**Product:** a floor-mounted, six-axis robot arm with a carton gripper, for stacking cartons on pallets.

**Who needs it and why**
- Packing halls where people still stack light cartons by hand.
- The bare arm will also be sold for other tools, so it must tilt a tool as well as turn it.

**What it must do**
- Carry 150 kg at the tool flange, gripper included, with the load's centre up to 230 mm below the flange.
- Lift nine cartons at once, in three rows of three. Each is 258 × 179 × 110 mm and weighs up to 2 kg. The lids are only tucked in and can't carry the carton.
- Open a gap of at least 100 mm between the first row and the other two before setting down.
- Set layers down 1.9 m from the robot's vertical axis, on stacks up to 1.3 m high, pallet included.
- Swing at least 165° to either side; make a half-turn in 2.5 s under full load.
- Bare arm: tilt the tool at least 100° either way.
- Repeat a position within 0.5 mm.
- Keep hold of the cartons if air or power fails.

**What it must fit**
- Tool flange to ISO 9409-1-160-6-M10.
- Our 400 V cabinet: three drive channels of 14 A (42 A peak), three of 7 A (22 A peak), and 24 V for brakes.
- Air at 6 bar.
- Concrete floor; fixed foot within 1.2 m square, mating plugs excepted.
- At most 1.4 t with floor plate and gripper.
- Indoors, 5 to 40 °C, with cardboard dust.

**Business**
- 300 a year, at a middle price.
- We are robot builders with a machine shop. Tooling must pay for itself at 300 sets a year, and fitters assemble by hand with a hoist.

---

**Where the wrist has to get to**

I start from the highest stack. The top layer's underside sits at 1,190 mm, and I want 100 mm of lift over it. With the tool pointing down, the cartons' underside hangs 520 mm below the wrist centre: 210 to the flange and 310 of gripper and carton. So the wrist must get to 1,810 mm at a radius of 1,900.

The gripper's hose will not like the forearm pointing upward, so I take it as level at worst. With the shoulder 410 out and 865 up, on a 25 mm floor plate, and a 1,000 mm link, the link leans 29° at that height. A 1,000 mm forearm then gives 410 + 484 + 1,000 = 1,894 mm, just short. A 1,200 mm forearm gives 2,094, and I take that.

A four-axis arm with parallel rods would keep the tool level for free, but it can't tilt a tool. It has to be a serial arm with a full wrist.

**Holding 150 kg at full stretch**

With everything level, axis 2 sees 150 kg at 2.64 m, a wrist of about 85 kg at 2 m, the arm and its motors, 180 kg, at 1 m, and the link, 90 kg, at 0.5 m. That makes 7.8 kN m, and I plan for 8.3. A 14 A channel suits a 4.9 kW motor of 27 N m. Through a 185:1 cycloidal reducer at 85% it gives 4.2 kN m, so it needs help.

A counterweight for 5.5 kN m at half a metre would weigh 1.1 t, which the mass limit rules out. A cylinder with two gas accumulators does it instead. A 63 mm bore less a 32 mm rod leaves 2,313 mm², which at 115 bar pulls 26.6 kN. Its lever is 208 mm with the link level: 5.5 kN m. With the link nearer upright, lever and pressure are smaller, and I estimate that 3.9 kN m at most is left for the motor. That margin is thin: it must be worked out with the gas at 5 °C, when its pressure is lowest, and measured.

The same motor serves axes 1 and 3. Axis 3 holds the load at 1.64 m and the wrist at 1 m, 3.2 kN m against 4.2.

Base and column are ductile iron: they move little, and their mass helps. The arm castings beyond are A356 aluminium. Twelve M16 screws clamp each end of the link. At 110 kN each and a friction of 0.15 they hold 27.7 kN m at the shoulder and 17.8 at the elbow, about twice the drives' peaks. A bare screw head would press the aluminium with over 500 MPa, so 40 mm heavy washers bring that down to about 140 MPa.

**A wrist with its motors behind the elbow**

Motors at the wrist would be simplest, but three of them weigh 35 kg and would add 0.4 kN m to axis 3. I put them behind the elbow, where they balance the forearm. Three concentric shafts carry the drives forward. Belts, 24 to 30 teeth, drive the outer two; a jaw coupling drives the central one. Mitre gears and two belts in the fork's thick cheek take axes 5 and 6 round the corner. The price is many small parts, and wrist axes that turn one another, which the controller has to correct.

The wrist reducers are bought 90:1 units rated 780 N m. Load and swing housing ask about 0.68 kN m of axes 4 and 5. Four 10 mm dowels take axis 4's peak of 1,960 N m into the fork: 8.2 kN each, 104 MPa.

Between elbow and wrist I could cast one long arm. It would need a long core and boring from both ends. Instead the arm casting stops at 428 mm, and two short turned castings follow, the extension and the wrist housing. The extension's tube is 204 mm across with an 11 mm wall. Twice the static moment, 4.5 kN m, stresses it to about 15 MPa, so stiffness and casting govern, not strength.

**Swinging past the half-turn**

With its tool pointing down, the stretched, loaded arm has about 2,000 kg m² about axis 1. At 97°/s that is 2.9 kJ, or about 3.4 with the hand straight too, which a stop must absorb. A damper for 4.5 kJ is 70 mm long. A drive still pushing at 12.5 kN m would add up to 2.7 kJ over the damper's 52 mm stroke, which is too much, so the cabinet must be shown to cut the drive in time. A fixed stop with a damper on each side of a 66 mm post covers 46° at a radius of 243 mm, and its rib on the base another 20°. That leaves ±147°, too little. So the column pushes a loose ring along, whose dog meets a rib only at ±187°. The dampers are single-use, which I accept for a crash device.

Motor and input gear fill the middle of axis 1, so the cables can't pass there. They lie in a loop of 290 mm radius inside a sheet drum, on a plastic liner, with a hatch for access. From there they climb the link in hoses. All cables from the cabinet end at a sealed cast box behind the base. The leads from the robot have service loops of 340 to 450 mm inside, so its plate can be wired while it lies open.

**Holding nine cartons by their ends**

Tucked lids rule out suction cups. Forks underneath would have to be pulled out from a tight stack. I clamp each row lengthwise between rubber facings. A 32 mm air cylinder gives 483 N at a lever of 37 mm, and the clamp sits 75 mm below the pivot: 240 N. A row weighs 59 N and hangs on two faces, so it needs a friction of 0.12 at rest, or 0.25 at twice gravity. Rubber on card should give that.

Two rows ride on a carriage on 20 mm rods. A 125 mm stroke added to the 8 mm between the rows opens 133 mm. Valves with two coils stay put without power, and a check valve at the manifold traps the air.

The frame is 40 mm stainless tube with laser-cut plates, welded. The clamp levers' tails hang 96 mm below the cartons, outside the layer underneath, which is why I need the 100 mm lift.

**Making and assembling 300 a year**

At this number I expect sand patterns to pay and metal dies not to. The castings mostly get 1.5° of draft, cores for their rooms, and machining only at seats, pads and threads. Shafts are turned, or cut from tube or bar, get splines or keyways, and are ground where bearings and seals run. Motors, reducers, gears, belts and bearings are bought.

The fitters lay the ring on the base, lower the column on and bolt it from below, so the floor plate follows only then. Link arm and arm come next. The wrist is built on a bench and hoisted on as one. Belts behind the elbow are led on and plucked through plugged windows, and jack screws tension them. Balancer, gripper, connector box and hoses come last.

**Against the brief**

- Payload: by the torques above, axes 3, 4 and 5 hold it at rest. Axis 2 relies on the balancer and is to be tested, as are the wrist reducers' bearings under the tilting moment. Axis 5 has no room for 150 kg in addition to the gripper.
- Cartons and row gap: 240 N a row at 6 bar; 133 mm, met. Grip in motion: to be tested.
- Reach: met, 2,094 mm at the highest stack.
- Swing: met, ±185°.
- Half-turn: 12.5 kN m accelerates the stretched arm in 0.27 s, so 2.1 s; met by calculation.
- Tilt: met on the bare arm, ±120°. With the gripper's short hose loop the cell must keep axis 4 to ±10°, axis 5 to 20 to 90° and axis 6 to −80 to 100°.
- Repeatability, and grip after an air or power failure: to be tested.
- Tool flange: met, to the standard's pattern.
- Cabinet: met for drives and brakes, three motors on each size of channel. Valve outputs, the carton sensor's input, the resolver board's data link and its battery-backed supply aren't in the brief's list and are yet to be agreed.
- Fixed foot: met, 1,038 × 950 mm over the sockets.
- Concrete floor: not shown. The floor plate has four 22 mm anchor holes; the anchors and the slab they need must be worked out for the stretched arm and for a crash.
- Mass: met, 1,210 kg.
- Dust and temperature: reducers and boxes are sealed; to be tested.
- Price and tooling: not costed. Both need prices for patterns, castings and bought parts at 300 sets a year before release.

Two weak spots remain in the gripper. Its cylinders have no end switches, so the cabinet only times the strokes; switches, with inputs and cores for them, have to be added. The open levers also need about 150 mm of free space at one end of the rows, and for the lowest layer the pallet may stand out there by 20 mm at most. Whether the halls and their pallets allow this must be settled with the buyer.

design.py (build123d, millimetres) builds the pieces and their assembly, and ends with product, the parts list, where each made piece names the folder of its shop programs. Its other words: bodies: what moves as one, the first standing still; joins: how the copies of a body hold; joints: a tree, each at 0 in the pose drawn; stops: copies that meet at the end of a range; loops: pins that close a linkage; couples: gears, screws, belts and cables; followers: pushed along until they touch; order: each copy with the way it comes from, and how far; show: about six seconds of the product at work; stands: false if it is held, hung or bolted down; mounted: what a wall, door or bench holds; pushed: stays until it is moved on; yearly: how many are made in a year; spec: the ratings, loads, sizes and flows of such a product; drives: what moves each axis; tools: tool points with their payload; harnesses: wires and cables with their ends, holds and runs, cut to length. Part 1 of 6:

FILE: design.py
"""Six-axis palletizing robot, 150 kg, with a 200 mm arm extension and a carton gripper."""

import math
from bisect import bisect
from collections import defaultdict, namedtuple
from functools import cache
from itertools import accumulate

from build123d import *


# ---------------------------------------------------------------- Axes
# Each link is drawn with X along it, Y toward the motors' side and Z square to both.
SHOULDER_OUT, SHOULDER_UP = 410, 865
LINK_LENGTH = 1000
ARM_OFFSET = 45
ARM_LENGTH = 1200
HAND_LENGTH = 210
POSE = {"A1": -60, "A2": 20, "A3": 25, "A4": 0, "A5": 45, "A6": 30}
# The bare robot's ranges. With the gripper's hose on, the cell must keep axis 4 to +-10, axis 5 from 20 to 90 and axis 6 from -80 to 100
TRAVEL = {"A1": (-185, 185), "A2": (-40, 93), "A3": (-210, 58), "A4": (-350, 350), "A5": (-120, 120), "A6": (-350, 350)}

# ---------------------------------------------------------------- Shop standards
DRAFT = 1.5
LEAD_IN = 0.5
SLIP = 0.04  # play of a pilot in its seat, off the shaft
SEAT_PLAY, PILOT_PLAY = 0.15, 0.1  # on seats in the castings, over and up to 180 across
GRIP = 0.07  # interference of a pressed pin
RING_GRIP = 0.03  # of a bearing's outer ring in aluminium
HUB_GRIP = 0.02  # of a keyed gear or pulley
CLINCH_HOLE = 8.75  # for a self-clinching nut M6
PITCH = {3: 0.5, 4: 0.7, 5: 0.8, 6: 1, 8: 1.25, 10: 1.5, 12: 1.75, 16: 2, 18: 1.5, 20: 2.5, 24: 3}
HEAD = {3: (5.5, 2.5), 4: (7, 3), 5: (8.5, 4), 6: (10, 5), 8: (13, 6), 10: (16, 8), 12: (18, 10), 16: (24, 14)}  # ISO 4762: head, key

O, X, Y, Z = Vector(0, 0, 0), Vector(1, 0, 0), Vector(0, 1, 0), Vector(0, 0, 1)
ON = (Align.CENTER, Align.CENTER, Align.MIN)
UNDER = (Align.CENTER, Align.CENTER, Align.MAX)

# Holes: mouths, the way out of the metal, diameter, depth, and one of
# drill, blind (ends in the drill's point), spot (flat floor), tap, tap through, ream, ream blind, ream through, seat (a fitting bore with a lead-in).
Holes = namedtuple("Holes", "at way d depth kind", defaults=["drill"])
# A turned piece from z = start: its outside and its bore as (diameter, z at which it ends); grooves as (from diameter, to diameter, z, z); the bore's lead-in.
Turning = namedtuple("Turning", "start outside inside grooves mouth", defaults=[(), (), LEAD_IN])


def facing(at, way):
    """The plane through a point that looks along a direction."""
    across = X if abs(way.X) < 0.9 else Y
    return Plane(origin=at, x_dir=across - way * across.dot(way), z_dir=way)


def polar(radius, angle, z=0):
    return Vector(radius * math.cos(math.radians(angle)), radius * math.sin(math.radians(angle)), z)


def bolt_circle(at, way, diameter, count=None, angles=None):
    """Points on a circle; evenly spaced ones straddle the centre lines."""
    angles = angles or [(k + 0.5) * 360 / count for k in range(count)]
    return [facing(at, way).from_local_coords(polar(diameter / 2, a)) for a in angles]


def outline(corners):
    """A flat face through corners (u, v) or (u, v, radius)."""
    turn = sum(a[0] * b[1] - a[1] * b[0] for a, b in zip(corners, [*corners[1:], corners[0]]))
    face = Face(Wire.make_polygon([c[:2] for c in corners[::1 if turn > 0 else -1]]))
    for u, v, radius in (c for c in corners if len(c) == 3):
        face = face.fillet_2d(radius, [face.vertices().sort_by_distance((u, v, 0))[0]])
    return face


def pear(a, ra, b, rb):
    """A flat face: two circles and their common tangents."""
    a, b = Vector(a), Vector(b)
    along = (b - a).normalized()
    turn = math.degrees(math.acos((ra - rb) / (b - a).length))
    left, right = along.rotate(Axis.Z, turn), along.rotate(Axis.Z, -turn)
    return Face(Wire([Edge.make_three_point_arc(a + left * ra, a - along * ra, a + right * ra), Edge.make_line(a + right * ra, b + right * rb),
                      Edge.make_three_point_arc(b + right * rb, b + along * rb, b + left * rb), Edge.make_line(b + left * rb, a + left * ra)]))


def revolved(corners, way=Z, at=O, mode=Mode.ADD):
    """Revolves a half section, (radius, height along way), in the part being built."""
    end = facing(at, way)
    revolve(Plane(origin=at, x_dir=end.x_dir, z_dir=-end.y_dir) * outline(corners), Axis(at, way), mode=mode)


def rod(diameter, start, end, way=Z, at=O, mode=Mode.ADD):
    with Locations(facing(at, way).offset(start)):
        Cylinder(diameter / 2, end - start, align=ON, mode=mode)


def block(x0, x1, y0, y1, z0, z1, mode=Mode.ADD):
    with Locations((x0, y0, z0)):
        Box(x1 - x0, y1 - y0, z1 - z0, align=Align.MIN, mode=mode)


def tapered(plane, face, height, angle=DRAFT, mode=Mode.ADD):
    """Extrudes a flat face from a plane, with draft."""
    add(plane * Solid.extrude_taper(face, Z * height, angle), mode=mode)


def drafted(face, y0, y1):
    """Extrudes a side view (x, z) to both sides of the parting y = 0."""
    tapered(Plane.XZ, face, -y0)
    add((Plane.XZ * Solid.extrude_taper(face, Z * y1, DRAFT)).mirror(Plane.XZ))


def rounded(width, height, radius):
    return outline([(sx * width / 2, sy * height / 2, radius) for sx, sy in ((-1, -1), (1, -1), (1, 1), (-1, 1))])


def cut_holes(table):
    for holes in table.values():
        r, depth = holes.d / 2, holes.depth
        wall = [(r, 0), (r, -depth)]
        if holes.kind == "tap":
            pitch = PITCH[holes.d]
            wall += [(r - pitch / 2, -depth), (r - pitch / 2, -depth - 2 * pitch)]
        if holes.kind == "seat":
            wall = [(r + LEAD_IN, 0), (r, -LEAD_IN), (r, -depth)]
        tip = wall[-1][1] - 0.6 * r * holes.kind.endswith("blind")
        tool = Solid.revolve(Plane.XZ * outline([(0, 0), *wall, (0, tip)]), 360, Axis.Z)
        with Locations(*[facing(at, holes.way) for at in holes.at]):
            add(tool, mode=Mode.SUBTRACT)


def contour(start, steps, side, lead=LEAD_IN):
    """Corners (r, z) of a stepped outside (side 1) or bore (side -1), with a lead-in on each sharp edge."""
    corners = []
    for k, (d, end) in enumerate(steps):
        rises = [side * (d - steps[j][0]) / 2 if 0 <= j < len(steps) else d for j in (k - 1, k + 1)]
        r, low = d / 2, d / 2 - side * lead
        corners += [(low, start), (r, start + lead)] if rises[0] > lead > 0 else [(r, start + (abs(rises[0]) < 0.1 < d))]
        corners += [(r, end - lead), (low, end)] if rises[1] > lead > 0 else [(r, end)]
        start = end
    return corners


def turned(piece, way=Z):
    bore = piece.inside or [(0, piece.outside[-1][1])]
    revolved(contour(piece.start, piece.outside, 1) + contour(piece.start, bore, -1, piece.mouth)[::-1], way)
    for top, floor, z0, z1 in piece.grooves:
        revolved([(top / 2, z0), (floor / 2, z0), (floor / 2, z1), (top / 2, z1)], way, mode=Mode.SUBTRACT)


# ---------------------------------------------------------------- Flowing cast bodies
def section(x, y0, y1, z0, z1, power, slope):
    """A rounded outline across X, widest at z = 0, from where both halves lean in by the draft."""
    y, half, edges = (y0 + y1) / 2, (y1 - y0) / 2, []
    turns = [k * math.pi / 400 for k in range(401)]
    rise = [abs(math.sin(t)) ** (2 / power) if 0 < k < 400 else 0 for k, t in enumerate(turns)]
    sway = [math.copysign(abs(math.cos(t)) ** (2 / power), math.cos(t)) for t in turns]
    for high in (z1, z0):
        lean = min(slope * abs(high), 0.6 * half)
        fine = [Vector(x, y + (half - lean * r) * s, high * r) for s, r in zip(sway, rise)]
        run = [0, *accumulate((b - a).length for a, b in zip(fine, fine[1:]))]
        spots = [(bisect(run, s := run[-1] * k / 12) - 1, s) for k in range(1, 12)]
        points = [fine[0], *(fine[i] + (fine[i + 1] - fine[i]) * ((s - run[i]) / (run[i + 1] - run[i])) for i, s in spots), fine[-1]]
        ways = [Vector(0, -lean, way * high).normalized() * (run[-1] / 12) for way in (1, -1)]
        edges.append(Edge.make_spline(points, ways, parameters=list(range(13)), scale=False))
    return Wire(edges)


def barrel_end(row, depth, about):
    """Rows that close an end as a barrel about y or z."""
    x, y0, y1, z0, z1, power = row
    y, rows = (y0 + y1) / 2, []
    for f in (0.12, 0.2, 0.3, 0.4, 0.5, 0.6, 0.7, 0.8, 0.87, 0.93, 0.97, 0.99, 1):
        fy, fz = (1, f) if about == "y" else (f, 1 - (1 - f) ** 4 * 0.6)
        rows.append((x + depth * (1 - math.sqrt(1 - f * f)), y + (y0 - y) * fy, y + (y1 - y) * fy, z0 * fz, z1 * fz, power))
    return rows


def even_rows(rows, count):
    """Rows at even steps, on curves through the given ones that never overshoot them."""
    steps = [math.hypot(b[0] - a[0], max(abs(v - u) for u, v in zip(a[1:5], b[1:5]))) for a, b in zip(rows, rows[1:])]
    rates = [[(v - u) / h for u, v in zip(a, b)] for a, b, h in zip(rows, rows[1:], steps)]
    slopes = [rates[0], *([2 * p * q / (p + q) if p * q > 0 else 0 for p, q in zip(a, b)] for a, b in zip(rates, rates[1:])), rates[-1]]
    out = []
    for i in range(count):
        s, k = i * sum(steps) / (count - 1), 0
        while k < len(steps) - 1 and s > steps[k]:
            s, k = s - steps[k], k + 1
        t, h = s / steps[k], steps[k]
        out.append([(1 + 2 * t) * (1 - t) ** 2 * a + t * (1 - t) ** 2 * h * p + t * t * (3 - 2 * t) * b + t * t * (t - 1) * h * q
                    for a, b, p, q in zip(rows[k], rows[k + 1], slopes[k], slopes[k + 1])])
    return out


def flowing(rows, at=Plane.XY, start=None, end=None, count=14, mode=Mode.ADD):
    """Lofts rows (x, y0, y1, z0, z1, fullness) in the part being built; start and end: (radius, axis) of a barrel."""
    first = barrel_end(rows[0], *start) if start else rows[:1]
    last = barrel_end(rows[-1], -end[0], end[1])[::-1] if end else rows[-1:]
    rows = even_rows(first + rows[1:-1] + last, count)
    near = [(rows[max(k - 1, 0)], rows[min(k + 1, count - 1)]) for k in range(count)]
    steep = [min(math.hypot(1, max(abs(b[1] - a[1]), abs(b[2] - a[2])) / (b[0] - a[0])), 4) for a, b in near]
    loft([Face(at * section(*r, math.tan(math.radians(DRAFT)) * s)) for r, s in zip(rows, steep)], mode=mode)


# ---------------------------------------------------------------- Drive units, to their catalogue sizes
Motor = namedtuple("Motor", "side length flange spigot circle screw shaft reach key mouth")
MAIN_MOTOR = Motor(190, 230, 16, 180, 215, 12, 32, 58, (10, 8, 45), -Y)
WRIST_MOTOR = Motor(126, 190, 12, 110, 130, 8, 24, 50, (8, 7, 40), X)
SPIGOT_DEPTH = 6

# Reducers have their mounting face on z = 0, the case's flange and the output above it, the body below
Reducer = namedtuple("Reducer", "d flange proud pilot body depth circle screw count output out_circle out_screw boss")
BIG = Reducer(430, 35, 14, 365, 345, 80, 398, 12, 16, 320, 280, 16, 12)
MID = Reducer(310, 35, 14, 262, 245, 60, 286, 10, 16, 220, 180, 16, 12)
# The wrist's units are of the RV-80N class, 190 across and 80 long; that of axis 5 has its flange near the middle.
SMALL = Reducer(190, 14, 10, 156, 146, 56, 173, 8, 16, 144, 120, 10, 0)
SWINGING = SMALL._replace(proud=36, depth=30)
OUT_SCREWS = 12
OUT_PINS, OUT_PIN_DEPTH = (0, 150, 180, 330), 12  # 10 mm pin holes in the outputs of the wrist reducers
PILOT_DEPTH = 12
OUT_RECESS, OUT_RECESS_DEPTH = 90, 5
REDUCER_Y, MOTOR_Y = -115, 100  # mounting faces at shoulder and elbow
MOTOR_BACK = MOTOR_Y - REDUCER_Y
LINK_Y = REDUCER_Y - BIG.flange - BIG.proud


def motor_seat(name, motor, at, way, through=0):
    return {f"{name} spigot": Holes([at], way, motor.spigot + PILOT_PLAY, SPIGOT_DEPTH, "seat"),
            f"{name} screws": Holes(bolt_circle(at, way, motor.circle, 4), way, motor.screw, through or 2 * motor.screw, "tap through" if through else "tap")}


def reducer_seat(name, unit, at, way):
    return {f"{name} pilot": Holes([at], way, unit.pilot + (PILOT_PLAY if unit is SMALL else SEAT_PLAY), PILOT_DEPTH, "seat"),
            f"{name} screws": Holes(bolt_circle(at, way, unit.circle, unit.count), way, unit.screw, 18 if unit is SMALL else 24, "tap")}


# ---------------------------------------------------------------- End stops and mastering gauges
# A stop stands on z = 0 and is struck along y. Pins take the shear, and its screws the tipping: at the drives' peak torque 44 and 39 kN on axes 2 and 3.
# Axis 1, stretched out with full load and at full speed, brings 2.9 kJ. A crash damper, renewed after a hit, takes 4.5 kJ at up to 120 kN; its seat is toed in toward the axis.
Stop = namedtuple("Stop", "width length post foot height buffer_z stud screw screws pins toe", defaults=[[O], 0])
COLUMN_STOP = Stop(50, 160, 66, 40, 134, 108, 16, 16, [Y * -56, Y * 56], [Y * -18, Y * 18], 16)
COLUMN_STOP_R = 243
SHOULDER_STOP = Stop(50, 130, 54, 20, 90, 64, 10, 16, [Y * -48, Y * 48])
ELBOW_STOP = Stop(70, 70, 70, 35, 48, 29, 8, 12, [Vector(x, y) for x in (-22, 22) for y in (-22, 22)])
STOP_PIN, STOP_PIN_DEPTH, STOP_ROOT = 20, 25, 5
BUFFERS = {8: (34, 28), 10: (50, 36), 16: (50, 70)}  # by their stud: diameter, height
# Each axis has a gauge cartridge on one link, whose feeler drops into a notch in the next: axis 1 at +125, the others at 0.
GAUGE, NOTCH = 12, 4
GAUGE_LENGTHS = {"Short": 18, "Medium": 40, "Long": 85}
GAUGE_HOLDER, HOLDER_SPAN, HOLDER_RISE = (20, 44, 28), 30, 18  # axes 2 and 3
GAUGE_BRIDGE, BRIDGE_FOOT, BRIDGE_SCREWS, BRIDGE_REACH = (71, 20, 21), (28, 6), (7, 21), 62  # axes 4 and 6


def stop_seat(name, stop, plane, depth=34):
    return {f"{name} screws": Holes([plane.from_local_coords(p) for p in stop.screws], plane.z_dir, stop.screw, depth, "tap"),
            f"{name} pin": Holes([plane.from_local_coords(p) for p in stop.pins], plane.z_dir, STOP_PIN, STOP_PIN_DEPTH, "ream blind")}


def notch(at, way):
    return Holes([at + way], way, NOTCH, NOTCH + 1, "blind")


def holder_screws(plane):
    return Holes([plane.from_local_coords(Y * s * HOLDER_SPAN / 2) for s in (-1, 1)], plane.z_dir, 6, 13, "tap")


def bridge_screws(plane):
    return Holes([plane.from_local_coords(X * x) for x in BRIDGE_SCREWS], plane.z_dir, 6, 12, "tap")


def flat_seat(plane, length, width):
    """Mills a flat on a round casting."""
    with Locations(plane):
        Box(length, width, 10, align=ON, mode=Mode.SUBTRACT)


# ---------------------------------------------------------------- Base
COLUMN_Z = 500
BASE_TOP = COLUMN_Z - BIG.flange - BIG.proud
BASE_RIM = BASE_TOP + 5
BASE_ROOF = BASE_TOP - 35
FOOT_SPAN, FOOT_WIDTH, FOOT_HIGH, FOOT_GRIP = 850, 400, 35, 31
DECK_Z, DRUM_Z, DRUM_R = 115, 85, 348
BOX_X, BASE_EARTH = -366, 62  # face of the connector box's pad, and the height of its earth stud
BASE_SKIN = [(0, 0), (356, 0), (354, DRUM_Z), (DRUM_R, DRUM_Z), (DRUM_R - 0.6, DECK_Z), (215, DECK_Z, 25), (184, BASE_RIM), (0, BASE_RIM)]
BASE_ROOM = [(0, 0), (334, 0), (328, DECK_Z - 20, 12), (196, DECK_Z - 20, 35), (165, BASE_ROOF - 2, 8), (100, BASE_ROOF - 2), (100, BASE_RIM), (0, BASE_RIM)]
SOLE_R, SOLE_SIZE, SOLE_HIGH = 386, (68, 240), 3  # pads under the feet
GUSSET = [(340, FOOT_HIGH - 5), (440, FOOT_HIGH - 5), (384, 150, 10), (359, 150, 10), (356, DRUM_Z - 5), (340, DRUM_Z - 5)]
GUSSET_WIDTH, GUSSET_ANGLE = 26, 22
FEET = (45, 135, 225, 315)
FOOT_BOLTS = [Vector(385, side * 85).rotate(Axis.Z, a) for a in FEET for side in (-1, 1)]
FOOT_PINS = [polar(392, a) for a in FEET[::2]]
DRUM_SCREWS = (0, 45, 90, 135, 225, 270, 315)
DRUM_SCREW_Z = (DECK_Z + DRUM_Z) / 2 + 3
LOOP_R = 290  # the harness loop's radius about axis 1
DECK_CLAMP = 120  # its fixed end, in degrees
CLAMP_SPAN, NARROW_SPAN = 70, 58
# The trailing stop of axis 1 is a whole ring on a step of the base. The column's damper takes its dog along until that meets one of two ribs, at 187 degrees either way.
# The dog's inner flanks are parallel to the opposite outer ones, so a hit squeezes it against the rib. At 120 kN the ring has 430 MPa of its 650, and the rib's face 210
TRACK_R, TRACK_Z, TRAIL_R, TRAIL_THICK = 174, 413, 215, 35
TRAIL_TRAVEL = 2 * COLUMN_STOP.toe + 7
TRAIL_BORE = 2 * TRACK_R + 1
TRAIL_HOLES = {"tooling holes": Holes([polar(203, a, TRAIL_THICK) for a in (-110, -40, 40, 110)], Z, 6.8, TRAIL_THICK)}
DOG_HEEL, DOG_WAIST, DOG_TIP, DOG_DEEP = 193, 217, 272, 83
BASE_LUG_R, BASE_LUG_ARC, BASE_LUG_FOOT, BASE_LUG_TOP = 212, 20, 110, TRACK_Z - 3
GAUGE1_ANGLE, GAUGE1_Z = 125, COLUMN_Z - COLUMN_STOP.buffer_z
BASE_HOLES = {
    "output seat": Holes([Z * BASE_RIM], Z, BIG.output + SEAT_PLAY, BASE_RIM - BASE_TOP, "seat"),
    "output screw faces": Holes(bolt_circle(Z * (BASE_ROOF - 3), Z, BIG.out_circle, OUT_SCREWS), -Z, 28, 3, "spot"),
    "output screws": Holes(bolt_circle(Z * BASE_TOP, Z, BIG.out_circle, OUT_SCREWS), Z, 17.5, BASE_TOP - BASE_ROOF),
    "foot bolt faces": Holes([p + Z * FOOT_HIGH for p in FOOT_BOLTS], Z, 48, FOOT_HIGH - FOOT_GRIP, "spot"),
    "foot bolts": Holes(FOOT_BOLTS, -Z, 25, FOOT_HIGH),
    "foot pins": Holes(FOOT_PINS, -Z, 20, FOOT_HIGH, "ream through"),
    "tooling holes": Holes([Vector(400, side * 42, FOOT_HIGH).rotate(Axis.Z, a) for a in FEET for side in (-1, 1)], Z, 6.8, FOOT_HIGH + 4),
    "clamp screws": Holes([polar(LOOP_R + s * CLAMP_SPAN / 2, DECK_CLAMP, DECK_Z + 5) for s in (-1, 1)], Z, 6, 14, "tap"),
    "box screws": Holes([Vector(BOX_X, s * y, z) for s in (-1, 1) for y, z in ((52, 58), (34, 74))], -X, 8, 16, "tap"),
    "earth stud": Holes([Vector(BOX_X, 0, BASE_EARTH)], -X, 8, 16, "tap"),
    "gauge notch": notch(polar(BASE_LUG_R + 0.5, GAUGE1_ANGLE, GAUGE1_Z), polar(1, GAUGE1_ANGLE)),
    **{f"drum screw {a}": Holes([polar(DRUM_R, a, DRUM_SCREW_Z)], polar(1, a), 6, 12, "tap") for a in DRUM_SCREWS}}


def dog_flank(x):
    """A point on the side of the trailing stop's dog, which lies along x."""
    toe = math.radians(COLUMN_STOP.toe)
    beyond = BUFFERS[COLUMN_STOP.stud][1] + COLUMN_STOP.post / 2 * math.cos(toe) - COLUMN_STOP_R * math.sin(toe)
    return Vector(x, (DOG_WAIST + abs(x - DOG_WAIST)) * math.tan(toe) - beyond / math.cos(toe))


def base_lug_outline():
    root, tip = (dog_flank(x).rotate(Axis.Z, 180 + TRAIL_TRAVEL) for x in (TRACK_R - 10, DOG_WAIST))
    with BuildSketch(mode=Mode.PRIVATE) as rib:
        add(outline([(p.X, p.Y) for p in (root, tip, tip.rotate(Axis.Z, BASE_LUG_ARC), root.rotate(Axis.Z, BASE_LUG_ARC))]))
        Circle(BASE_LUG_R, mode=Mode.INTERSECT)
    return rib.face()


@cache
def base_body():
    with BuildPart() as body:
        with BuildSketch() as foot:
            for angle in FEET[:2]:
                RectangleRounded(FOOT_SPAN, FOOT_WIDTH, 25, rotation=angle)
        extrude(amount=FOOT_HIGH, taper=2 * DRAFT)
        revolved(BASE_SKIN)
        with BuildPart(mode=Mode.PRIVATE) as gusset:
            extrude(Plane.XZ * outline(GUSSET), GUSSET_WIDTH, both=True)
            half = GUSSET_WIDTH / 2
            extrude(Plane.YZ * outline([(-half - 5, 0), (half + 5, 0), (half, 160), (-half, 160)]), FOOT_SPAN, mode=Mode.INTERSECT)
        with Locations(*[Rot(0, 0, a + side * GUSSET_ANGLE) for a in FEET for side in (-1, 1)]):
            add(gusset.part)
        with BuildSketch():  # pad for the connector box
            with Locations((BOX_X + 12, 0)):
                Rectangle(32, 130)
        extrude(amount=DRUM_Z - 1, taper=DRAFT)
        with BuildSketch(Plane.XY.offset(DECK_Z)):  # pad for the harness clamp
            with PolarLocations(LOOP_R, 1, DECK_CLAMP):
                RectangleRounded(96, 44, 6)
        extrude(amount=5, taper=10)
        with BuildPart():  # ribs for the trailing stop
            tapered(facing(Z * BASE_LUG_TOP, -Z), base_lug_outline(), BASE_LUG_TOP - BASE_LUG_FOOT, -DRAFT)
            mirror(about=Plane.XZ)
        split(bisect_by=Plane.XY.offset(SOLE_HIGH))
        with BuildSketch(Plane.XY.offset(SOLE_HIGH)):
            with PolarLocations(SOLE_R, len(FEET), FEET[0]):
                RectangleRounded(*SOLE_SIZE, 12)
        extrude(amount=-SOLE_HIGH, taper=20)
    return body.part


def make_base():
    with BuildPart() as base:
        add(base_body())
        revolved(BASE_ROOM, mode=Mode.SUBTRACT)
        block(BOX_X - 10, BOX_X, -66, 66, 0, DRUM_Z, Mode.SUBTRACT)
        revolved([(TRACK_R, TRACK_Z), (TRAIL_R, TRACK_Z), (TRAIL_R, BASE_RIM), (TRACK_R, BASE_RIM)], mode=Mode.SUBTRACT)
        cut_holes(BASE_HOLES)
    return base.part


# ---------------------------------------------------------------- Rotating column
SHOULDER = Vector(SHOULDER_OUT, 0, SHOULDER_UP)
MOTOR1_Z = COLUMN_Z + MOTOR_BACK
HUB = [(0, COLUMN_Z), (255, COLUMN_Z), (255, 522, 6), (216, 524, 15), (205, 612, 45), (134, 668, 30), (130, MOTOR1_Z), (0, MOTOR1_Z)]
HUB_ROOM = [(0, COLUMN_Z), (178, COLUMN_Z), (178, 604, 25), (86, 665, 25), (86, MOTOR1_Z), (0, MOTOR1_Z)]
BARREL_R, RIM_WALL, DISH_Y = 255, 18, 66
BARREL_TOE, BARREL_TOE_R = (258, 556), 50
BARREL_ROOM = [(0, REDUCER_Y), (178, REDUCER_Y), (178, -80, 6), (233, -80, 20), (233, DISH_Y - 20, 20), (86, DISH_Y - 20, 10), (86, MOTOR_Y), (0, MOTOR_Y)]
NECK_ROWS = [(60, 520, 660, -105, 95, 4), (135, 512, 700, -110, 100, 4), (175, 510, 790, -110, 100, 4), (250, 510, 800, -110, 100, 4)]
NECK_ROOM = [(120, 548), (272, 548, 16), (400, 650), (215, 810), (160, 700, 40), (120, 660)]
PIVOT_ROOM = [(0, -14), (32, -14), (27, 160), (19, 175), (19, 242), (0, 242)]
RIM = Plane(origin=SHOULDER + Y * 140, z_dir=(0.14, 1, 0.04))
RIB_ANGLES = (20, 65, 110, 155, 200, 244, 290, 335)
STOP_R = 285
LUG_ANGLES = (-21, 148)
PIVOT = Vector(-400, -242, 760)  # face of the counterbalance's boss
DISC_CIRCLE, DISC_SCREWS = 476, range(40, 360, 40)
COLUMN_STOP_SEAT = facing(Vector(COLUMN_STOP_R, 0, COLUMN_Z), -Z)
COLUMN_STOP_PAD = [(214, COLUMN_Z - 5), (272, COLUMN_Z - 5), (272, 520), (214, 520)]  # as cast
LINK_TAIL = 212  # the flat for the gauge holder of axis 2
COLUMN_HOLES = {
    **reducer_seat("reducer 1", BIG, Z * COLUMN_Z, -Z), **motor_seat("motor 1", MAIN_MOTOR, Z * MOTOR1_Z, Z),
    **reducer_seat("reducer 2", BIG, SHOULDER + Y * REDUCER_Y, -Y), **motor_seat("motor 2", MAIN_MOTOR, SHOULDER + Y * MOTOR_Y, Y),
    "disc screws": Holes(bolt_circle(Z * COLUMN_Z, Z, DISC_CIRCLE, angles=DISC_SCREWS), -Z, 6, 24, "tap through"),
    **stop_seat("stop", COLUMN_STOP, COLUMN_STOP_SEAT, 30), "gauge notch": notch(SHOULDER + Vector(0, REDUCER_Y, -LINK_TAIL - HOLDER_RISE), -Y),
    "pivot pin": Holes([PIVOT], -Y, 45, 60, "seat")}


def barrel_outline(inset):
    return pear((SHOULDER_OUT, SHOULDER_UP), BARREL_R - inset, BARREL_TOE, BARREL_TOE_R - inset)


@cache
def column_body():
    with BuildPart() as body:
        drafted(barrel_outline(0), REDUCER_Y, 200)
        split(bisect_by=RIM, keep=Keep.BOTTOM)
        flowing(NECK_ROWS, Plane.XZ, count=8)
        tapered(Plane.XZ.offset(-200), barrel_outline(RIM_WALL), 200 - DISH_Y, 3, Mode.SUBTRACT)
        fillet([e for e in body.edges() if abs(e.center().Y - DISH_Y) < 0.01], 12)
        fillet([e for e in body.edges() if abs(RIM.to_local_coords(e.center()).Z) < 0.01], 4)
        revolved([(0, DISH_Y - 5), (138, DISH_Y - 5), (130, MOTOR_Y), (0, MOTOR_Y)], Y, SHOULDER)
        for angle in RIB_ANGLES:
            out = X.rotate(Axis.Y, -angle)
            reach = 375 if angle == 244 else 252 if angle == 290 else 242
            rib = outline([(-9, DISH_Y - 3), (9, DISH_Y - 3), (6, MOTOR_Y - 8, 4), (-6, MOTOR_Y - 8, 4)])
            extrude(Plane(origin=SHOULDER + out * 120, x_dir=Y.cross(out), z_dir=out) * rib, reach - 120)
        for angle in LUG_ANGLES:
            lug = outline([(BARREL_R - 12, -24), (STOP_R + 22, -20, 8), (STOP_R + 22, 20, 8), (BARREL_R - 12, 24)])
            with BuildPart():
                drafted(Pos(SHOULDER_OUT, SHOULDER_UP) * Rot(0, 0, angle) * lug, REDUCER_Y + 2, 60)
                out = X.rotate(Axis.Y, -angle)
                split(bisect_by=Plane(origin=SHOULDER + out * BARREL_R + Y * 48, z_dir=out + Y * 1.5), keep=Keep.BOTTOM)
        revolved(HUB)
        drafted(outline(COLUMN_STOP_PAD), -COLUMN_STOP.length / 2 - 4, COLUMN_STOP.length / 2 + 4)
        with BuildPart() as horn:  # carries the counterbalance
            drafted(pear((-150, 595), 85, (PIVOT.X, PIVOT.Z), 66), -30, 14)
            fillet(horn.edges().group_by(Axis.Y)[0] + horn.edges().group_by(Axis.Y)[-1], 8)
            revolved([(0, 30), (56, 30), (44, -PIVOT.Y), (0, -PIVOT.Y)], -Y, Vector(PIVOT.X, 0, PIVOT.Z))
    return body.part


@cache
def column_room():
    with BuildPart() as room:
        revolved(HUB_ROOM)
        revolved(BARREL_ROOM, Y, SHOULDER)
        extrude(Plane.XZ.offset(-44) * outline(NECK_ROOM), 122)
        revolved(PIVOT_ROOM, -Y, Vector(PIVOT.X, 0, PIVOT.Z))
    return room.part


def make_column():
    with BuildPart() as column:
        add(column_body())
        add(column_room(), mode=Mode.SUBTRACT)
        split(bisect_by=Plane.XY.offset(COLUMN_Z))
        cut_holes(COLUMN_HOLES)
    return column.part


# ---------------------------------------------------------------- Link arm
LINK_PARTING = -200
LINK_PLANE = Plane.XZ.offset(-LINK_PARTING)
LINK_ROWS = [(-215, -215, 215, -30, 24, 6), (60, -214, 214, -30, 30, 6), (160, -202, 202, -31, 80, 5), (270, -181, 181, -38, 138, 4.5),
             (400, -160, 160, -50, 146, 4.5), (600, -143, 143, -50, 138, 4.5), (780, -140, 140, -38, 124, 4.5), (870, -145, 145, -31, 98, 4.5),
             (950, -149, 149, -30, 42, 5), (1150, -150, 150, -30, 24, 6)]
LINK_ROOM = [(90, -199, 199, -16, 24, 6), (160, -188, 188, -17, 64, 5), (280, -163, 163, -24, 123, 4.5), (400, -145, 145, -35, 131, 4.5), (600, -128, 128, -35, 123, 4.5),
             (780, -125, 125, -23, 109, 4.5), (870, -131, 131, -17, 82, 4.5), (920, -134, 134, -16, 44, 5)]
LINK_PAD_Y = LINK_Y + 5
LINK_WEB_Y = LINK_Y - 35
# Heavy washers spread each screw's 110 kN to 140 MPa on the casting. Friction then holds 27.7 kN m at the shoulder and 17.8 at the elbow, twice the drives' peaks
LINK_WASHER = (17, 40, 6)  # DIN 7349
LINK_ENDS = {"shoulder": (0, BIG), "elbow": (LINK_LENGTH, MID)}
LINK_WINDOWS = [Vector(x, -146, 0) for x in (430, 630)]  # they carry the core
CAP_D, CRANK_CORE = 80, 38
CRANK = (Vector(PIVOT.X, 0, PIVOT.Z) - SHOULDER).normalized().rotate(Axis.Y, 90) * 215 + Y * PIVOT.Y  # in line with the counterbalance when the link is upright
LINK_CLAMPS = [Vector(400, -352, 0), Vector(700, -340, 0)]
TWIN_SPAN = 108
ELBOW_STOP_R, ARM_LUG_ANGLES = 228, (-9, 37)
STOP_PAD_Y = -152
ARM_BELLY = 155  # the flat for the gauge holder of axis 3
LINK_STOPS = {"shoulder": (SHOULDER_STOP, facing(Vector(STOP_R, STOP_PAD_Y, 0), Y)), "elbow": (ELBOW_STOP, facing(Vector(LINK_LENGTH - ELBOW_STOP_R, STOP_PAD_Y, 0), Y))}
STOP_PADS = [(Vector(STOP_R, STOP_PAD_Y, 0), 56, 136), (Vector(LINK_LENGTH - ELBOW_STOP_R + 13, STOP_PAD_Y, 0), 102, 76)]
GAUGE2_SEAT = Plane(origin=(-LINK_TAIL, REDUCER_Y - GAUGE_LENGTHS["Long"] + 7, 0), x_dir=-Y, z_dir=-X)
LINK_HOLES = {
    **{f"{end} seat": Holes([Vector(x, LINK_PAD_Y, 0)], Y, unit.output + SEAT_PLAY, 5, "seat") for end, (x, unit) in LINK_ENDS.items()},
    "screw faces": Holes([p for x, u in LINK_ENDS.values() for p in bolt_circle((x, LINK_WEB_Y - 3, 0), Y, u.out_circle, OUT_SCREWS)], -Y, LINK_WASHER[1] + 2, 3, "spot"),
    "screws": Holes([p for x, u in LINK_ENDS.values() for p in bolt_circle((x, LINK_Y, 0), Y, u.out_circle, OUT_SCREWS)], Y, 17.5, 35),
    "jacking threads": Holes([p for x, u in LINK_ENDS.values() for p in bolt_circle((x, LINK_Y, 0), Y, u.out_circle - 60, 4)], Y, 10, 37, "tap through"),
    "windows": Holes(LINK_WINDOWS, Y, CAP_D, 10, "seat"),
    "crank pin": Holes([CRANK], -Y, 45, 56, "seat"),
    "clamp screws": Holes([p + Z * s * span / 2 for p, span in zip(LINK_CLAMPS, (TWIN_SPAN, CLAMP_SPAN)) for s in (-1, 1)], -Y, 6, 13, "tap"),
    **stop_seat("shoulder stop", *LINK_STOPS["shoulder"]), **stop_seat("elbow stop", *LINK_STOPS["elbow"], 24),
    "gauge holder screws": holder_screws(GAUGE2_SEAT), "gauge notch": notch(Vector(LINK_LENGTH - ARM_BELLY - HOLDER_RISE, STOP_PAD_Y, 0), Y)}


@cache
def link_body():
    with BuildPart() as body:
        flowing(LINK_ROWS, LINK_PLANE, (215, "z"), (150, "z"), count=40)
        for x, unit in LINK_ENDS.values():
            r, dish = unit.output / 2 + 12, unit.out_circle / 2 + 31
            revolved([(0, LINK_PARTING + 5), (r + 3, LINK_PARTING + 5), (r, LINK_PAD_Y), (0, LINK_PAD_Y)], Y, X * x)
            revolved([(0, 2 - LINK_WEB_Y), (dish, 2 - LINK_WEB_Y, 6), (dish + 10, 350), (0, 350)], -Y, X * x, Mode.SUBTRACT)
        revolved([(0, 167), (43, 167, 5), (44, 1 - LINK_PARTING), (43, -CRANK.Y), (0, -CRANK.Y)], -Y, Vector(CRANK.X, 0, CRANK.Z))
        for at in LINK_WINDOWS:
            revolved([(0, -14), (56, -14), (50, 0), (0, 0)], Y, at)
        for at in LINK_CLAMPS:
            tapered(facing(at, -Y).offset(-24), rounded(54, TWIN_SPAN + 34, 12), 24, 10)
        for at, length, width in STOP_PADS:
            tapered(facing(at, Y).offset(-24), rounded(length + 10, width + 10, 12), 24, 10)
    return body.part


@cache
def link_room():
    with BuildPart() as room:
        flowing(LINK_ROOM, LINK_PLANE, count=20)
        for x, unit in LINK_ENDS.values():
            rod(unit.out_circle + 90, -400, 0, Y, X * x, Mode.SUBTRACT)
        for at, length, width in STOP_PADS:  # metal for the stops' screws and pins
            tapered(facing(at, -Y), rounded(length + 16, width + 16, 20), 44, 8, Mode.SUBTRACT)
        for at in LINK_WINDOWS:
            rod(CAP_D - 8, -40, 0, Y, at)
        rod(CRANK_CORE, 0, LINK_PAD_Y - CRANK.Y, Y, CRANK)
    return room.part


def make_link_arm():
    with BuildPart() as link:
        add(link_body())
        add(link_room(), mode=Mode.SUBTRACT)
        flat_seat(GAUGE2_SEAT, 80, 120)
        cut_holes(LINK_HOLES)
    return link.part


# ---------------------------------------------------------------- Arm (origin on axis 4, over axis 3)
ELBOW = Z * -ARM_OFFSET
ARM_REAR, ARM_FRONT, ARM_WEB = -150, 428, -108
ARM_ROWS = [(ARM_REAR - 1, -218, 218, -92, 92, 6), (-70, -214, 204, -94, 94, 5), (80, -196, 140, -96, 96, 4), (200, -166, 116, -97, 97, 3.6),
            (320, -134, 106, -99, 99, 3), (ARM_FRONT - 14, -108, 108, -106, 106, 2.1)]
ARM_ROOM = [(ARM_WEB + 24, -198, 190, -78, 78, 5), (80, -182, 126, -83, 83, 4), (200, -153, 103, -85, 85, 3.6), (320, -121, 94, -87, 87, 3),
            (ARM_FRONT - 32, -92, 88, -86, 86, 2.2)]
BELT_ROOM, ARM_MOUTH = (100, 380), 150
RING_D, RING_CIRCLE, RING_SCREWS, TUBE_PILOT = 244, 222, 16, 196
SIDE_CAP = Vector(285, 103, -36)
MOTOR_GUARD, MOTOR_GUARD_SIZE = Vector(0, 0, -192), (64, 32, 152)  # the lug under motor 3
PLATE_Z, SADDLE_Z = 228, 128
REAR_PAD_X, POST_X, ARM_CLAMP_X = -115, 200, 268
PAD_SCREWS = 56
CARRIER_SCREWS = [Vector(ARM_REAR, sy * y, sz * z) for y, z in ((77, 22), (73, 140)) for sy in (-1, 1) for sz in (-1, 1)]
CARRIER_PINS = [Vector(ARM_REAR, s * 78, 0) for s in (-1, 1)]
RING_PIN = Vector(ARM_FRONT, 0, -RING_CIRCLE / 2)
# Through plugged windows the fitter leads the belts of axes 4 and 5 on to their motors' pulleys, and plucks them at mid-span
WINDOW_LONG, WINDOW_WIDE, WINDOW_RIM, WINDOW_DEEP = 70, 28, 4, 42
ARM_WINDOWS = [Plane(origin=(-131, s * 87, 93), x_dir=Z, z_dir=Y * s) for s in (-1, 1)]
GAUGE3_SEAT = Plane(origin=ELBOW + Vector(0, STOP_PAD_Y + GAUGE_LENGTHS["Long"] - 8, -ARM_BELLY), x_dir=Y, z_dir=-Z)
ARM_HOLES = {
    **reducer_seat("reducer 3", MID, ELBOW + Y * REDUCER_Y, -Y), **motor_seat("motor 3", MAIN_MOTOR, ELBOW + Y * MOTOR_Y, Y, 34),
    "extension pilot": Holes([X * ARM_FRONT], X, TUBE_PILOT + SEAT_PLAY, 6, "seat"),
    "ring screws": Holes(bolt_circle(X * ARM_FRONT, X, RING_CIRCLE, RING_SCREWS), X, 10, 19, "tap"),
    "shaft bearing": Holes([X * ARM_WEB], -X, 75 - RING_GRIP, 16, "seat"),
    "bearing screws": Holes(bolt_circle(X * ARM_WEB, X, 92, angles=(75, 255)), -X, 8, 17, "tap"),
    "tooling holes": Holes(bolt_circle(X * ARM_WEB, X, 116, angles=(60, 90, 120, 240, 270, 300)), -X, 8.5, 24),
    "carrier screws": Holes(CARRIER_SCREWS, -X, 8, 20, "tap"),
    "carrier pins": Holes(CARRIER_PINS, -X, 8, 12, "ream"),
    "extension pin": Holes([RING_PIN], X, 8, 12, "ream"),
    "gauge holder screws": holder_screws(GAUGE3_SEAT),
    "side cap": Holes([SIDE_CAP], Y, CAP_D, 10, "seat"),
    "plate screws": Holes([Vector(REAR_PAD_X, s * PAD_SCREWS / 2, PLATE_Z) for s in (-1, 1)], Z, 8, 16, "tap"),
    "posts": Holes([Vector(POST_X, s * PAD_SCREWS / 2, SADDLE_Z) for s in (-1, 1)], Z, 8, 20, "tap"),
    "clamp screws": Holes([Vector(ARM_CLAMP_X + s * CLAMP_SPAN / 2, 0, SADDLE_Z) for s in (-1, 1)], Z, 6, 14, "tap")}


def belt_window(seat):
    for grow, depth in ((0, -WINDOW_DEEP), (2 * WINDOW_RIM, 10)):
        with BuildSketch(seat, mode=Mode.PRIVATE) as slot:
            SlotOverall(WINDOW_LONG + grow, WINDOW_WIDE + grow)
        extrude(slot.sketch, depth, mode=Mode.SUBTRACT)


@cache
def arm_body():
    with BuildPart() as body:
        flowing(ARM_ROWS, Plane.XZ)
        revolved([(0, REDUCER_Y), (156, REDUCER_Y), (160, 0), (158, 55, 25), (130, 80), (128, MOTOR_Y), (0, MOTOR_Y)], Y, ELBOW)
        revolved([(0, -52), (96, -52), (RING_D / 2, -28, 5), (RING_D / 2, 0), (0, 0)], X, X * ARM_FRONT)
        revolved([(0, -22), (56, -22), (47, 0), (0, 0)], Y, SIDE_CAP)
        with BuildPart() as guard:
            for way, reach, lean in ((Y, MOTOR_GUARD_SIZE[2], DRAFT), (-Y, 12, 30)):
                tapered(facing(MOTOR_GUARD, way), rounded(*MOTOR_GUARD_SIZE[:2], 9), reach, lean)
            fillet(guard.edges().group_by(Axis.Y)[-1], 4)
        for angle in ARM_LUG_ANGLES:
            revolved([(0, 0), (28, 0), (23, 138, 5), (0, 138)], -Y, ELBOW + X.rotate(Axis.Y, -angle) * ELBOW_STOP_R)
        drafted(outline([(REAR_PAD_X - 24, 180), (REAR_PAD_X + 30, 180), (REAR_PAD_X + 20, PLATE_Z + 2), (REAR_PAD_X - 20, PLATE_Z + 2)]), -44, 44)
        drafted(outline([(POST_X - 24, 85), (ARM_CLAMP_X + 60, 85), (ARM_CLAMP_X + 50, SADDLE_Z + 2), (POST_X - 18, SADDLE_Z + 2)]), -42, 42)
        split(bisect_by=Plane.YZ.offset(ARM_REAR))
    return body.part


@cache
def arm_room():
    with BuildPart() as room:
        flowing(ARM_ROOM, Plane.XZ)
        for y0, y1, d in ((REDUCER_Y, -66, 316), (66, MOTOR_Y, 250)):  # metal behind the bolt circles
            rod(d, y0, y1, Y, ELBOW, Mode.SUBTRACT)
        rod(MID.pilot - 8, REDUCER_Y, -45, Y, ELBOW)
        rod(MAIN_MOTOR.spigot - 8, 50, MOTOR_Y, Y, ELBOW)
        rod(ARM_MOUTH, ARM_FRONT - 40, ARM_FRONT, X)
        rod(CAP_D - 8, -40, 0, Y, SIDE_CAP)
        rod(66, ARM_WEB - 5, ARM_WEB + 30, X)
        with BuildSketch(Plane.YZ.offset(ARM_REAR)):
            RectangleRounded(*BELT_ROOM, 40)
        extrude(amount=ARM_WEB - ARM_REAR)
    return room.part


def make_arm():
    with BuildPart() as arm:
        add(arm_body())
        add(arm_room(), mode=Mode.SUBTRACT)
        block(REAR_PAD_X - 30, REAR_PAD_X + 30, -50, 50, PLATE_Z, PLATE_Z + 5, Mode.SUBTRACT)
        block(POST_X - 22, ARM_CLAMP_X + 60, -50, 50, SADDLE_Z, SADDLE_Z + 5, Mode.SUBTRACT)
        flat_seat(GAUGE3_SEAT.shift_origin(GAUGE3_SEAT.origin - Y * 16), 56, 2 * -ARM_REAR)
        for seat in ARM_WINDOWS:
            belt_window(seat)
        cut_holes(ARM_HOLES)
    return arm.part


# ---------------------------------------------------------------- Motor carrier: three stepped seats, one for each wrist motor
MOTOR_PITCH = 139.8  # centres of a 496 mm belt on 24 and 30 teeth
WRIST_SEATS = {4: Vector(-175, 0, MOTOR_PITCH), 5: Vector(-200, 0, -MOTOR_PITCH), 6: Vector(-258, 0, 0)}
# Motors 4 and 5 stand on slides: 5 mm in to fit the belt; two jack screws then push each up to 3 mm out, to 600 N a span (265 Hz plucked)
SLIDE_SIZE, SLIDE_TRAVEL = (128, 170, 10), (-5, 3)
SLIDE_SCREWS = [Vector(x, y) for x in (-42, 36) for y in (-74, 74)]
SLIDES = {n: Plane(origin=WRIST_SEATS[n] + X * SLIDE_SIZE[2], x_dir=Z * s, z_dir=-X) for n, s in ((4, 1), (5, -1))}
CARRIER_SEATS = {**WRIST_SEATS, **{n: plane.origin for n, plane in SLIDES.items()}}
CARRIER_FLANGE, CARRIER_GRIP = 13, 11
JACK_Y, JACK_LENGTH, JACK_BAR, JACK_BAR_Z = 77, 30, (176, 13), 60
JACK_TIPS = {n: [plane.from_local_coords((-SLIDE_SIZE[0] / 2, s * JACK_Y, SLIDE_SIZE[2] / 2)) for s in (-1, 1)] for n, plane in SLIDES.items()}
JACK_REACH = {4: 22.1, 5: 21.4}  # from a screw's tip to its lock nut
CARRIER_WINDOW = Plane(origin=(-169, 0, -206), x_dir=Y, z_dir=-Z)
CARRIER_PORT = Vector(CARRIER_WINDOW.origin.X, -85, -73)
CARRIER_HOLES = {
    **motor_seat("motor 6", WRIST_MOTOR, WRIST_SEATS[6], -X),
    **{f"slide {n} screws": Holes([SLIDES[n].from_local_coords(p) for p in SLIDE_SCREWS], -X, 8, depth, kind) for n, depth, kind in ((4, 15, "tap through"), (5, 16, "tap"))},
    **{f"screw faces {n}": Holes([Vector(top, p.Y, p.Z) for p in CARRIER_SCREWS if abs(p.Z - WRIST_SEATS[n].Z) < 50], -X, 15, ARM_REAR - CARRIER_GRIP - top, "spot")
       for n, top in ((4, CARRIER_SEATS[4].X), (5, CARRIER_SEATS[5].X), (6, ARM_REAR - CARRIER_FLANGE))},
    **{f"jack screws {n}": Holes([p - SLIDES[n].x_dir * JACK_REACH[n] for p in tips], -SLIDES[n].x_dir, 6, JACK_BAR[1] + 1, "tap through") for n, tips in JACK_TIPS.items()},
    "port face": Holes([CARRIER_PORT - Y * 6], -Y, WINDOW_WIDE + 2 * WINDOW_RIM, 6, "spot"), "port": Holes([CARRIER_PORT], -Y, WINDOW_WIDE, WINDOW_DEEP, "spot"),
    "screws": Holes(CARRIER_SCREWS, X, 9, CARRIER_FLANGE),
    "pins": Holes(CARRIER_PINS, X, 8, CARRIER_FLANGE, "ream through")}
SLIDE_HOLES = {"spigot": Holes([Z * SLIDE_SIZE[2]], Z, WRIST_MOTOR.spigot + PILOT_PLAY, SPIGOT_DEPTH, "seat"),
               "motor screws": Holes(bolt_circle(Z * SLIDE_SIZE[2], Z, WRIST_MOTOR.circle, 4), Z, WRIST_MOTOR.screw, SLIDE_SIZE[2], "tap through")}


@cache
def carrier_body():
    with BuildPart() as body:
        tapered(facing(X * ARM_REAR, -X), rounded(180, 430, 48), CARRIER_FLANGE, 2 * DRAFT)
        for at in CARRIER_SEATS.values():
            tapered(facing(Vector(ARM_REAR - 5, 0, at.Z * 0.97), -X), rounded(174, 146, 40) if at.Z else rounded(132, 136, 18), ARM_REAR - 5 - at.X)
        for n, plane in SLIDES.items():
            tapered(facing(X * (ARM_REAR - 5) + plane.x_dir * JACK_BAR_Z, -X), rounded(*JACK_BAR, 3), ARM_REAR - WRIST_SEATS[n].X)
        tapered(facing(Vector(ARM_REAR - 5, -66, CARRIER_PORT.Z - 4), -X), rounded(43, 44, 4), 33)
    return body.part


@cache
def carrier_room():
    with BuildPart() as room:
        for at in CARRIER_SEATS.values():
            rod(WRIST_MOTOR.spigot - 8, 0, ARM_REAR - at.X, X, at)
        block(ARM_REAR - 30, ARM_REAR, -46, 46, -MOTOR_PITCH, 0)
    return room.part


def make_motor_slide():
    with BuildPart() as plate:
        with BuildSketch():
            RectangleRounded(*SLIDE_SIZE[:2], 4)
            Circle(WRIST_MOTOR.spigot / 2 - 4, mode=Mode.SUBTRACT)
            with Locations(*[p - X * sum(SLIDE_TRAVEL) / 2 for p in SLIDE_SCREWS]):
                SlotCenterToCenter(SLIDE_TRAVEL[1] - SLIDE_TRAVEL[0], 9, mode=Mode.SUBTRACT)
            with Locations(*[Y * s * SLIDE_SIZE[1] / 2 for s in (-1, 1)]):  # clear of the carrier's screws
                RectangleRounded(26, 42, 5, mode=Mode.SUBTRACT)
        extrude(amount=SLIDE_SIZE[2])
        cut_holes(SLIDE_HOLES)
    return plate.part


def make_motor_carrier():
    with BuildPart() as carrier:
        add(carrier_body())
        add(carrier_room(), mode=Mode.SUBTRACT)
        belt_window(CARRIER_WINDOW)
        cut_holes(CARRIER_HOLES)
    return carrier.part


# ---------------------------------------------------------------- Arm extension and wrist housing (in the arm's frame)
TUBE_R, TUBE_WALL = 102, 11
WRIST_REAR = ARM_FRONT + 200
FORK_REAR = -300  # from the wrist centre
WRIST_FRONT = ARM_LENGTH + FORK_REAR - SMALL.flange - SMALL.proud
EXTENSION_FLANGE, RING_THICK, JOINT_FLANGE = 14, 20, 20
JOINT_CIRCLE, JOINT_SCREWS = 150, 12
JOINT_PILOT, SPIGOT_LONG = 124, 5
JOINT_PIN = Vector(WRIST_REAR, 0, -JOINT_CIRCLE / 2)
SPIGOTS = {"-X": Turning(ARM_FRONT - SPIGOT_LONG, [(TUBE_PILOT - SLIP, ARM_FRONT + 1)]), "+X": Turning(WRIST_REAR - 1, [(JOINT_PILOT - SLIP, WRIST_REAR + SPIGOT_LONG)])}
EXTENSION_SKIN = [(0, ARM_FRONT), (RING_D / 2, ARM_FRONT), (RING_D / 2, ARM_FRONT + EXTENSION_FLANGE), (TUBE_R, ARM_FRONT + EXTENSION_FLANGE), (TUBE_R, WRIST_REAR), (0, WRIST_REAR)]
EXTENSION_ROOM = [(0, ARM_FRONT - SPIGOT_LONG), (86, ARM_FRONT - SPIGOT_LONG), (86, ARM_FRONT + 20), (TUBE_R - TUBE_WALL, ARM_FRONT + 40), (TUBE_R - TUBE_WALL, WRIST_REAR - JOINT_FLANGE - 2, 4),
                  (52, WRIST_REAR - JOINT_FLANGE - 2), (52, WRIST_REAR + SPIGOT_LONG), (0, WRIST_REAR + SPIGOT_LONG)]

EXTENSION_HOLES = {
    "ring screws": Holes(bolt_circle(X * ARM_FRONT, X, RING_CIRCLE, RING_SCREWS), -X, 11, EXTENSION_FLANGE),
    "arm pin": Holes([RING_PIN], -X, 8.02, EXTENSION_FLANGE, "ream through"), "wrist pin": Holes([JOINT_PIN], X, 8.02, 10, "ream blind"),
    "wrist screw faces": Holes(bolt_circle(X * (WRIST_REAR - JOINT_FLANGE - 2), X, JOINT_CIRCLE, JOINT_SCREWS), -X, 18, 2, "spot"),
    "wrist screws": Holes(bolt_circle(X * WRIST_REAR, X, JOINT_CIRCLE, JOINT_SCREWS), X, 11, JOINT_FLANGE)}


def make_arm_extension():
    with BuildPart() as extension:
        revolved(EXTENSION_SKIN, X)
        for spigot in SPIGOTS.values():
            turned(spigot, X)
        revolved(EXTENSION_ROOM, X, mode=Mode.SUBTRACT)
        cut_holes(EXTENSION_HOLES)
    return extension.part


WRIST_SKIN = [(0, WRIST_REAR), (TUBE_R, WRIST_REAR), (TUBE_R, 835, 20), (98, 850, 20), (98, WRIST_FRONT), (0, WRIST_FRONT)]
WRIST_ROOM = [(0, WRIST_REAR), (58, WRIST_REAR), (58, WRIST_REAR + 32, 4), (TUBE_R - TUBE_WALL, WRIST_REAR + 36, 10), (TUBE_R - TUBE_WALL, 715, 20),
              (82, 740, 20), (82, 825, 10), (74.5, 842, 10), (74.5, WRIST_FRONT), (0, WRIST_FRONT)]
EQUIPMENT_THREADS = ((755, -20), (755, 20), (811, 0))
WRIST_PAD, WRIST_PAD_SIZE = Vector(748, -100), (52, 24, 44)
GAUGE4_SEAT = facing(Vector(WRIST_FRONT - BRIDGE_FOOT[0] - 1, 0, -97), -Z)
STAY_FOOT = Vector(740, -18, 97)  # of the post under the hose tray
WRIST_HOLES = {
    **reducer_seat("reducer 4", SMALL, X * WRIST_FRONT, X),
    "extension pilot": Holes([X * WRIST_REAR], -X, JOINT_PILOT + PILOT_PLAY, 6, "seat"),
    "extension screws": Holes(bolt_circle(X * WRIST_REAR, X, JOINT_CIRCLE, JOINT_SCREWS), -X, 10, 23, "tap"),
    "extension pin": Holes([JOINT_PIN], -X, 8, 12, "ream blind"),
    "gauge bridge screws": bridge_screws(GAUGE4_SEAT),
    "stay face": Holes([STAY_FOOT + Z * 5], Z, 20, 5, "spot"),
    "stay screw": Holes([STAY_FOOT], Z, 8, 20, "tap through"),
    **{f"equipment thread {a}": Holes([X * x + Z.rotate(Axis.X, a) * TUBE_R], Z.rotate(Axis.X, a), 8, 12, "tap") for x, a in EQUIPMENT_THREADS}}


@cache
def wrist_body():
    with BuildPart() as body:
        revolved(WRIST_SKIN, X)
        for way in (Z, -Z):
            tapered(facing(WRIST_PAD, way), rounded(*WRIST_PAD_SIZE[:2], 5), WRIST_PAD_SIZE[2] / 2, 2 * DRAFT)
    return body.part


def make_wrist_housing():
    with BuildPart() as housing:
        add(wrist_body())
        revolved(WRIST_ROOM, X, mode=Mode.SUBTRACT)
        flat_seat(GAUGE4_SEAT.shift_origin(GAUGE4_SEAT.origin + X * 15), 32, 70)
        cut_holes(WRIST_HOLES)
    return housing.part


# ---------------------------------------------------------------- Fork (origin at the wrist centre)
FORK_ROWS = [(FORK_REAR, -75, 75, -75, 75, 2), (-255, -80, 78, -75, 75, 2.2), (-200, -98, 90, -75, 75, 2.7), (-150, -116, 120, -75, 75, 3.2),
             (-90, -126, 145, -77, 77, 3.8), (-40, -128, 148, -81, 81, 4), (83, -128, 144, -83, 83, 4)]
CROSS = X * -208  # cross shafts: 26 belt teeth from the wrist centre
SMALL_GEAR_BACK, LARGE_GEAR_BACK = 33, 57  # from the mitre gears' apex
CASE_R, CASE_NOSE_R, CASE_ROOM_R = 71, 85, 55
CASE_Y, CHEEK_Y, CROTCH = -138, -78, -149
ARCH_BLEND = [(54, -1), (66, 1.5), (75, 6), (84, 16)]  # heights, and how far the rounded edge of the arch falls back there
THIN_CHEEK_Y, OUTPUT5_Y, HUB_Y, HOLDER_Y = 91, 116, 130, 80
HUB_BOSS = [(0, THIN_CHEEK_Y - 6), (84, THIN_CHEEK_Y - 6), (84, HUB_Y - 4, 10), (70, HUB_Y + 6), (0, HUB_Y + 6)]
HUB_SLOT_R, HUB_SLOT_END = 76, 20  # the output of reducer 5 slides into the thin cheek from the front
SLEEVE_D, SLEEVE_SEAT, SLEEVE_FLANGE, SLEEVE_CIRCLE = 80, 94, 106, 93
FORK_SCREW_ANGLES = (60, 90, 120, 240, 270, 300)
FORK_GRIP = 112
FORK_TURN = 15  # of the output of reducer 4
NECK_CORE, CROSS_CORE, HUB_CORE = 78, 76, 72
CHEEK_PAD = 146
COVER_SCREWS = [Vector(x, CASE_Y, s * z) for x, z in ((-253, 44), (-160, 65), (-60, 70), (51, 51)) for s in (-1, 1)]
FORK_PLUGS = {name: (Vector(CROSS.X, -60, s * (CASE_R + 1)), Z * s) for name, s in (("filler", 1), ("drain", -1))}
IDLER, IDLER_D, IDLER_THROW = Vector(-125, 0, 19.05), 52, 3  # where a tensioner takes up a 624 mm belt
IDLER_STUD = IDLER + Vector(-IDLER_THROW, -SLEEVE_SEAT, 0)
GAUGE5 = Vector(-80, -SLEEVE_SEAT, -14)
BUFFER5, BUFFER5_Z = Vector(-120, 4, 0), 18  # buffers of axis 5, on a lug in the crotch
FORK_HOLES = {
    "bearing plate": Holes([X * FORK_REAR], -X, OUT_RECESS, CROSS.X - LARGE_GEAR_BACK - FORK_REAR, "seat"),
    "neck screws": Holes(bolt_circle(X * FORK_REAR, X, SMALL.out_circle, angles=FORK_SCREW_ANGLES), -X, 11, FORK_GRIP),
    "neck screw wells": Holes(bolt_circle(X * -135, X, SMALL.out_circle, angles=FORK_SCREW_ANGLES), X, 21, -135 - FORK_REAR - FORK_GRIP, "spot"),
    "neck pins": Holes(bolt_circle(X * FORK_REAR, X, SMALL.out_circle, angles=[a + FORK_TURN for a in OUT_PINS]), -X, 10, 20, "ream"),
    "neck gear room": Holes([CROSS - X * LARGE_GEAR_BACK], -X, SLEEVE_D, 33, "spot"),
    "stud face": Holes([IDLER_STUD - Y * 3], -Y, 32, 3, "spot"), "stud": Holes([IDLER_STUD], -Y, 12, 24, "tap"),
    "gauge notch": notch(Vector(GAUGE4_SEAT.origin.X + BRIDGE_REACH - ARM_LENGTH, 0, FORK_ROWS[0][3]), -Z),
    "gauge face": Holes([GAUGE5 - Y * 3], -Y, 24, 3, "spot"), "gauge": Holes([GAUGE5], -Y, GAUGE, 18, "tap through"),
    **{f"buffer {k}": Holes([BUFFER5 + Z * s * BUFFER5_Z], Z * s, 8, 13, "tap") for k, s in ((1, 1), (2, -1))},
    "equipment thread": Holes([Vector(-157, -72, 75), Vector(-70, -112, 80.5)], Z, 10, 14, "tap"),
    "cartridge faces": Holes([p - Y * (SLEEVE_SEAT + 3) for p in (CROSS, O)], -Y, SLEEVE_FLANGE + 2, 3, "spot"),
    "cartridge bores": Holes([p - Y * SLEEVE_SEAT for p in (CROSS, O)], -Y, SLEEVE_D, 54, "seat"),
    "cartridge screws": Holes([q for p in (CROSS, O) for q in bolt_circle(p - Y * SLEEVE_SEAT, Y, SLEEVE_CIRCLE, 4)], -Y, 5, 10, "tap"),
    "cover screws": Holes(COVER_SCREWS, -Y, 6, 14, "tap"),
    "holder face": Holes([CROSS + Y * (HOLDER_Y + 40)], Y, SLEEVE_FLANGE + 4, 40, "spot"),
    "holder bore": Holes([CROSS + Y * HOLDER_Y], Y, SLEEVE_D, 56, "seat"),
    "holder screws": Holes(bolt_circle(CROSS + Y * HOLDER_Y, Y, SLEEVE_CIRCLE, 4), Y, 5, 10, "tap"),
    "hub face": Holes([Y * 150], Y, 150, 150 - HUB_Y, "spot"),
    "hub bore": Holes([Y * HUB_Y], Y, OUT_RECESS, HUB_Y - OUTPUT5_Y + 7, "seat"),
    "hub screws": Holes(bolt_circle(Y * HUB_Y, Y, SMALL.out_circle, OUT_SCREWS), Y, 11, HUB_Y - OUTPUT5_Y + 5),
    **{f"oil {name}": Holes([at - way * 4], way, 10, 30, "tap through") for name, (at, way) in FORK_PLUGS.items()}}


def case_outline(inset=0):
    return pear((CROSS.X, 0), CASE_R - inset, (0, 0), CASE_NOSE_R - inset)


def fork_gap(z, flare=0, front=120):
    """The plan of the gap between the cheeks at a height: it opens from the parting, most at the crotch."""
    left, right, back = CHEEK_Y - abs(z) * 0.027, THIN_CHEEK_Y + abs(z) * 0.027, CROTCH - abs(z) * 0.26
    arch = Edge.make_spline([Vector(-80, left - flare, z), Vector(back - flare, 4, z), Vector(-80, right + flare, z)], [-X, X])
    fade = 4 * bool(flare)
    return Face(Wire([arch, *Wire.make_polygon([arch @ 1, (front, right - fade, z), (front, left + fade, z), arch @ 0], close=False).edges()]))


@cache
def fork_body():
    with BuildPart() as body:
        flowing(FORK_ROWS, end=(83, "y"), count=24)
        extrude(Plane.XZ.offset(20) * case_outline(), -CASE_Y - 20)
        rod(SLEEVE_FLANGE + 2, 0, HOLDER_Y, Y, CROSS)
        revolved(HUB_BOSS, Y)
        loft([fork_gap(z) for z in (-95, 0, 95)], ruled=True, mode=Mode.SUBTRACT)
        for side in (1, -1):
            loft([fork_gap(side * z, flare, -20) for z, flare in ARCH_BLEND], mode=Mode.SUBTRACT)
        for at, way in FORK_PLUGS.values():
            revolved([(0, -4), (9, -4), (11, 4), (0, 4)], way, at, Mode.SUBTRACT)
        for way in (Z, -Z):
            tapered(facing(BUFFER5 - X * 12, way), rounded(62, 38, 14), BUFFER5_Z)
    return body.part


@cache
def hub_slot():
    with BuildPart() as slot:
        with BuildSketch(Plane.XZ.offset(-OUTPUT5_Y - 1.5)):
            Circle(HUB_SLOT_R)
            Rectangle(HUB_SLOT_END, 2 * HUB_SLOT_R, align=(Align.MIN, Align.CENTER))
            with Locations(X * HUB_SLOT_END):
                Rectangle(HUB_SLOT_R, SMALL.d, align=(Align.MIN, Align.CENTER))
        extrude(amount=OUTPUT5_Y - THIN_CHEEK_Y + 3)
        rod(CHEEK_PAD, OUTPUT5_Y, HUB_Y, Y, mode=Mode.SUBTRACT)
    return slot.part


@cache
def fork_room():
    with BuildPart() as room:
        rod(NECK_CORE, FORK_REAR, CROSS.X, X)
        rod(CROSS_CORE, -SLEEVE_SEAT - 5, HOLDER_Y + 35, Y, CROSS)
        rod(HUB_CORE, -SLEEVE_SEAT - 5, 150, Y)
        extrude(Plane.XZ.offset(SLEEVE_SEAT + 2) * pear((CROSS.X, 0), CASE_ROOM_R, (0, 0), CASE_ROOM_R), -CASE_Y - SLEEVE_SEAT - 2)
    return room.part
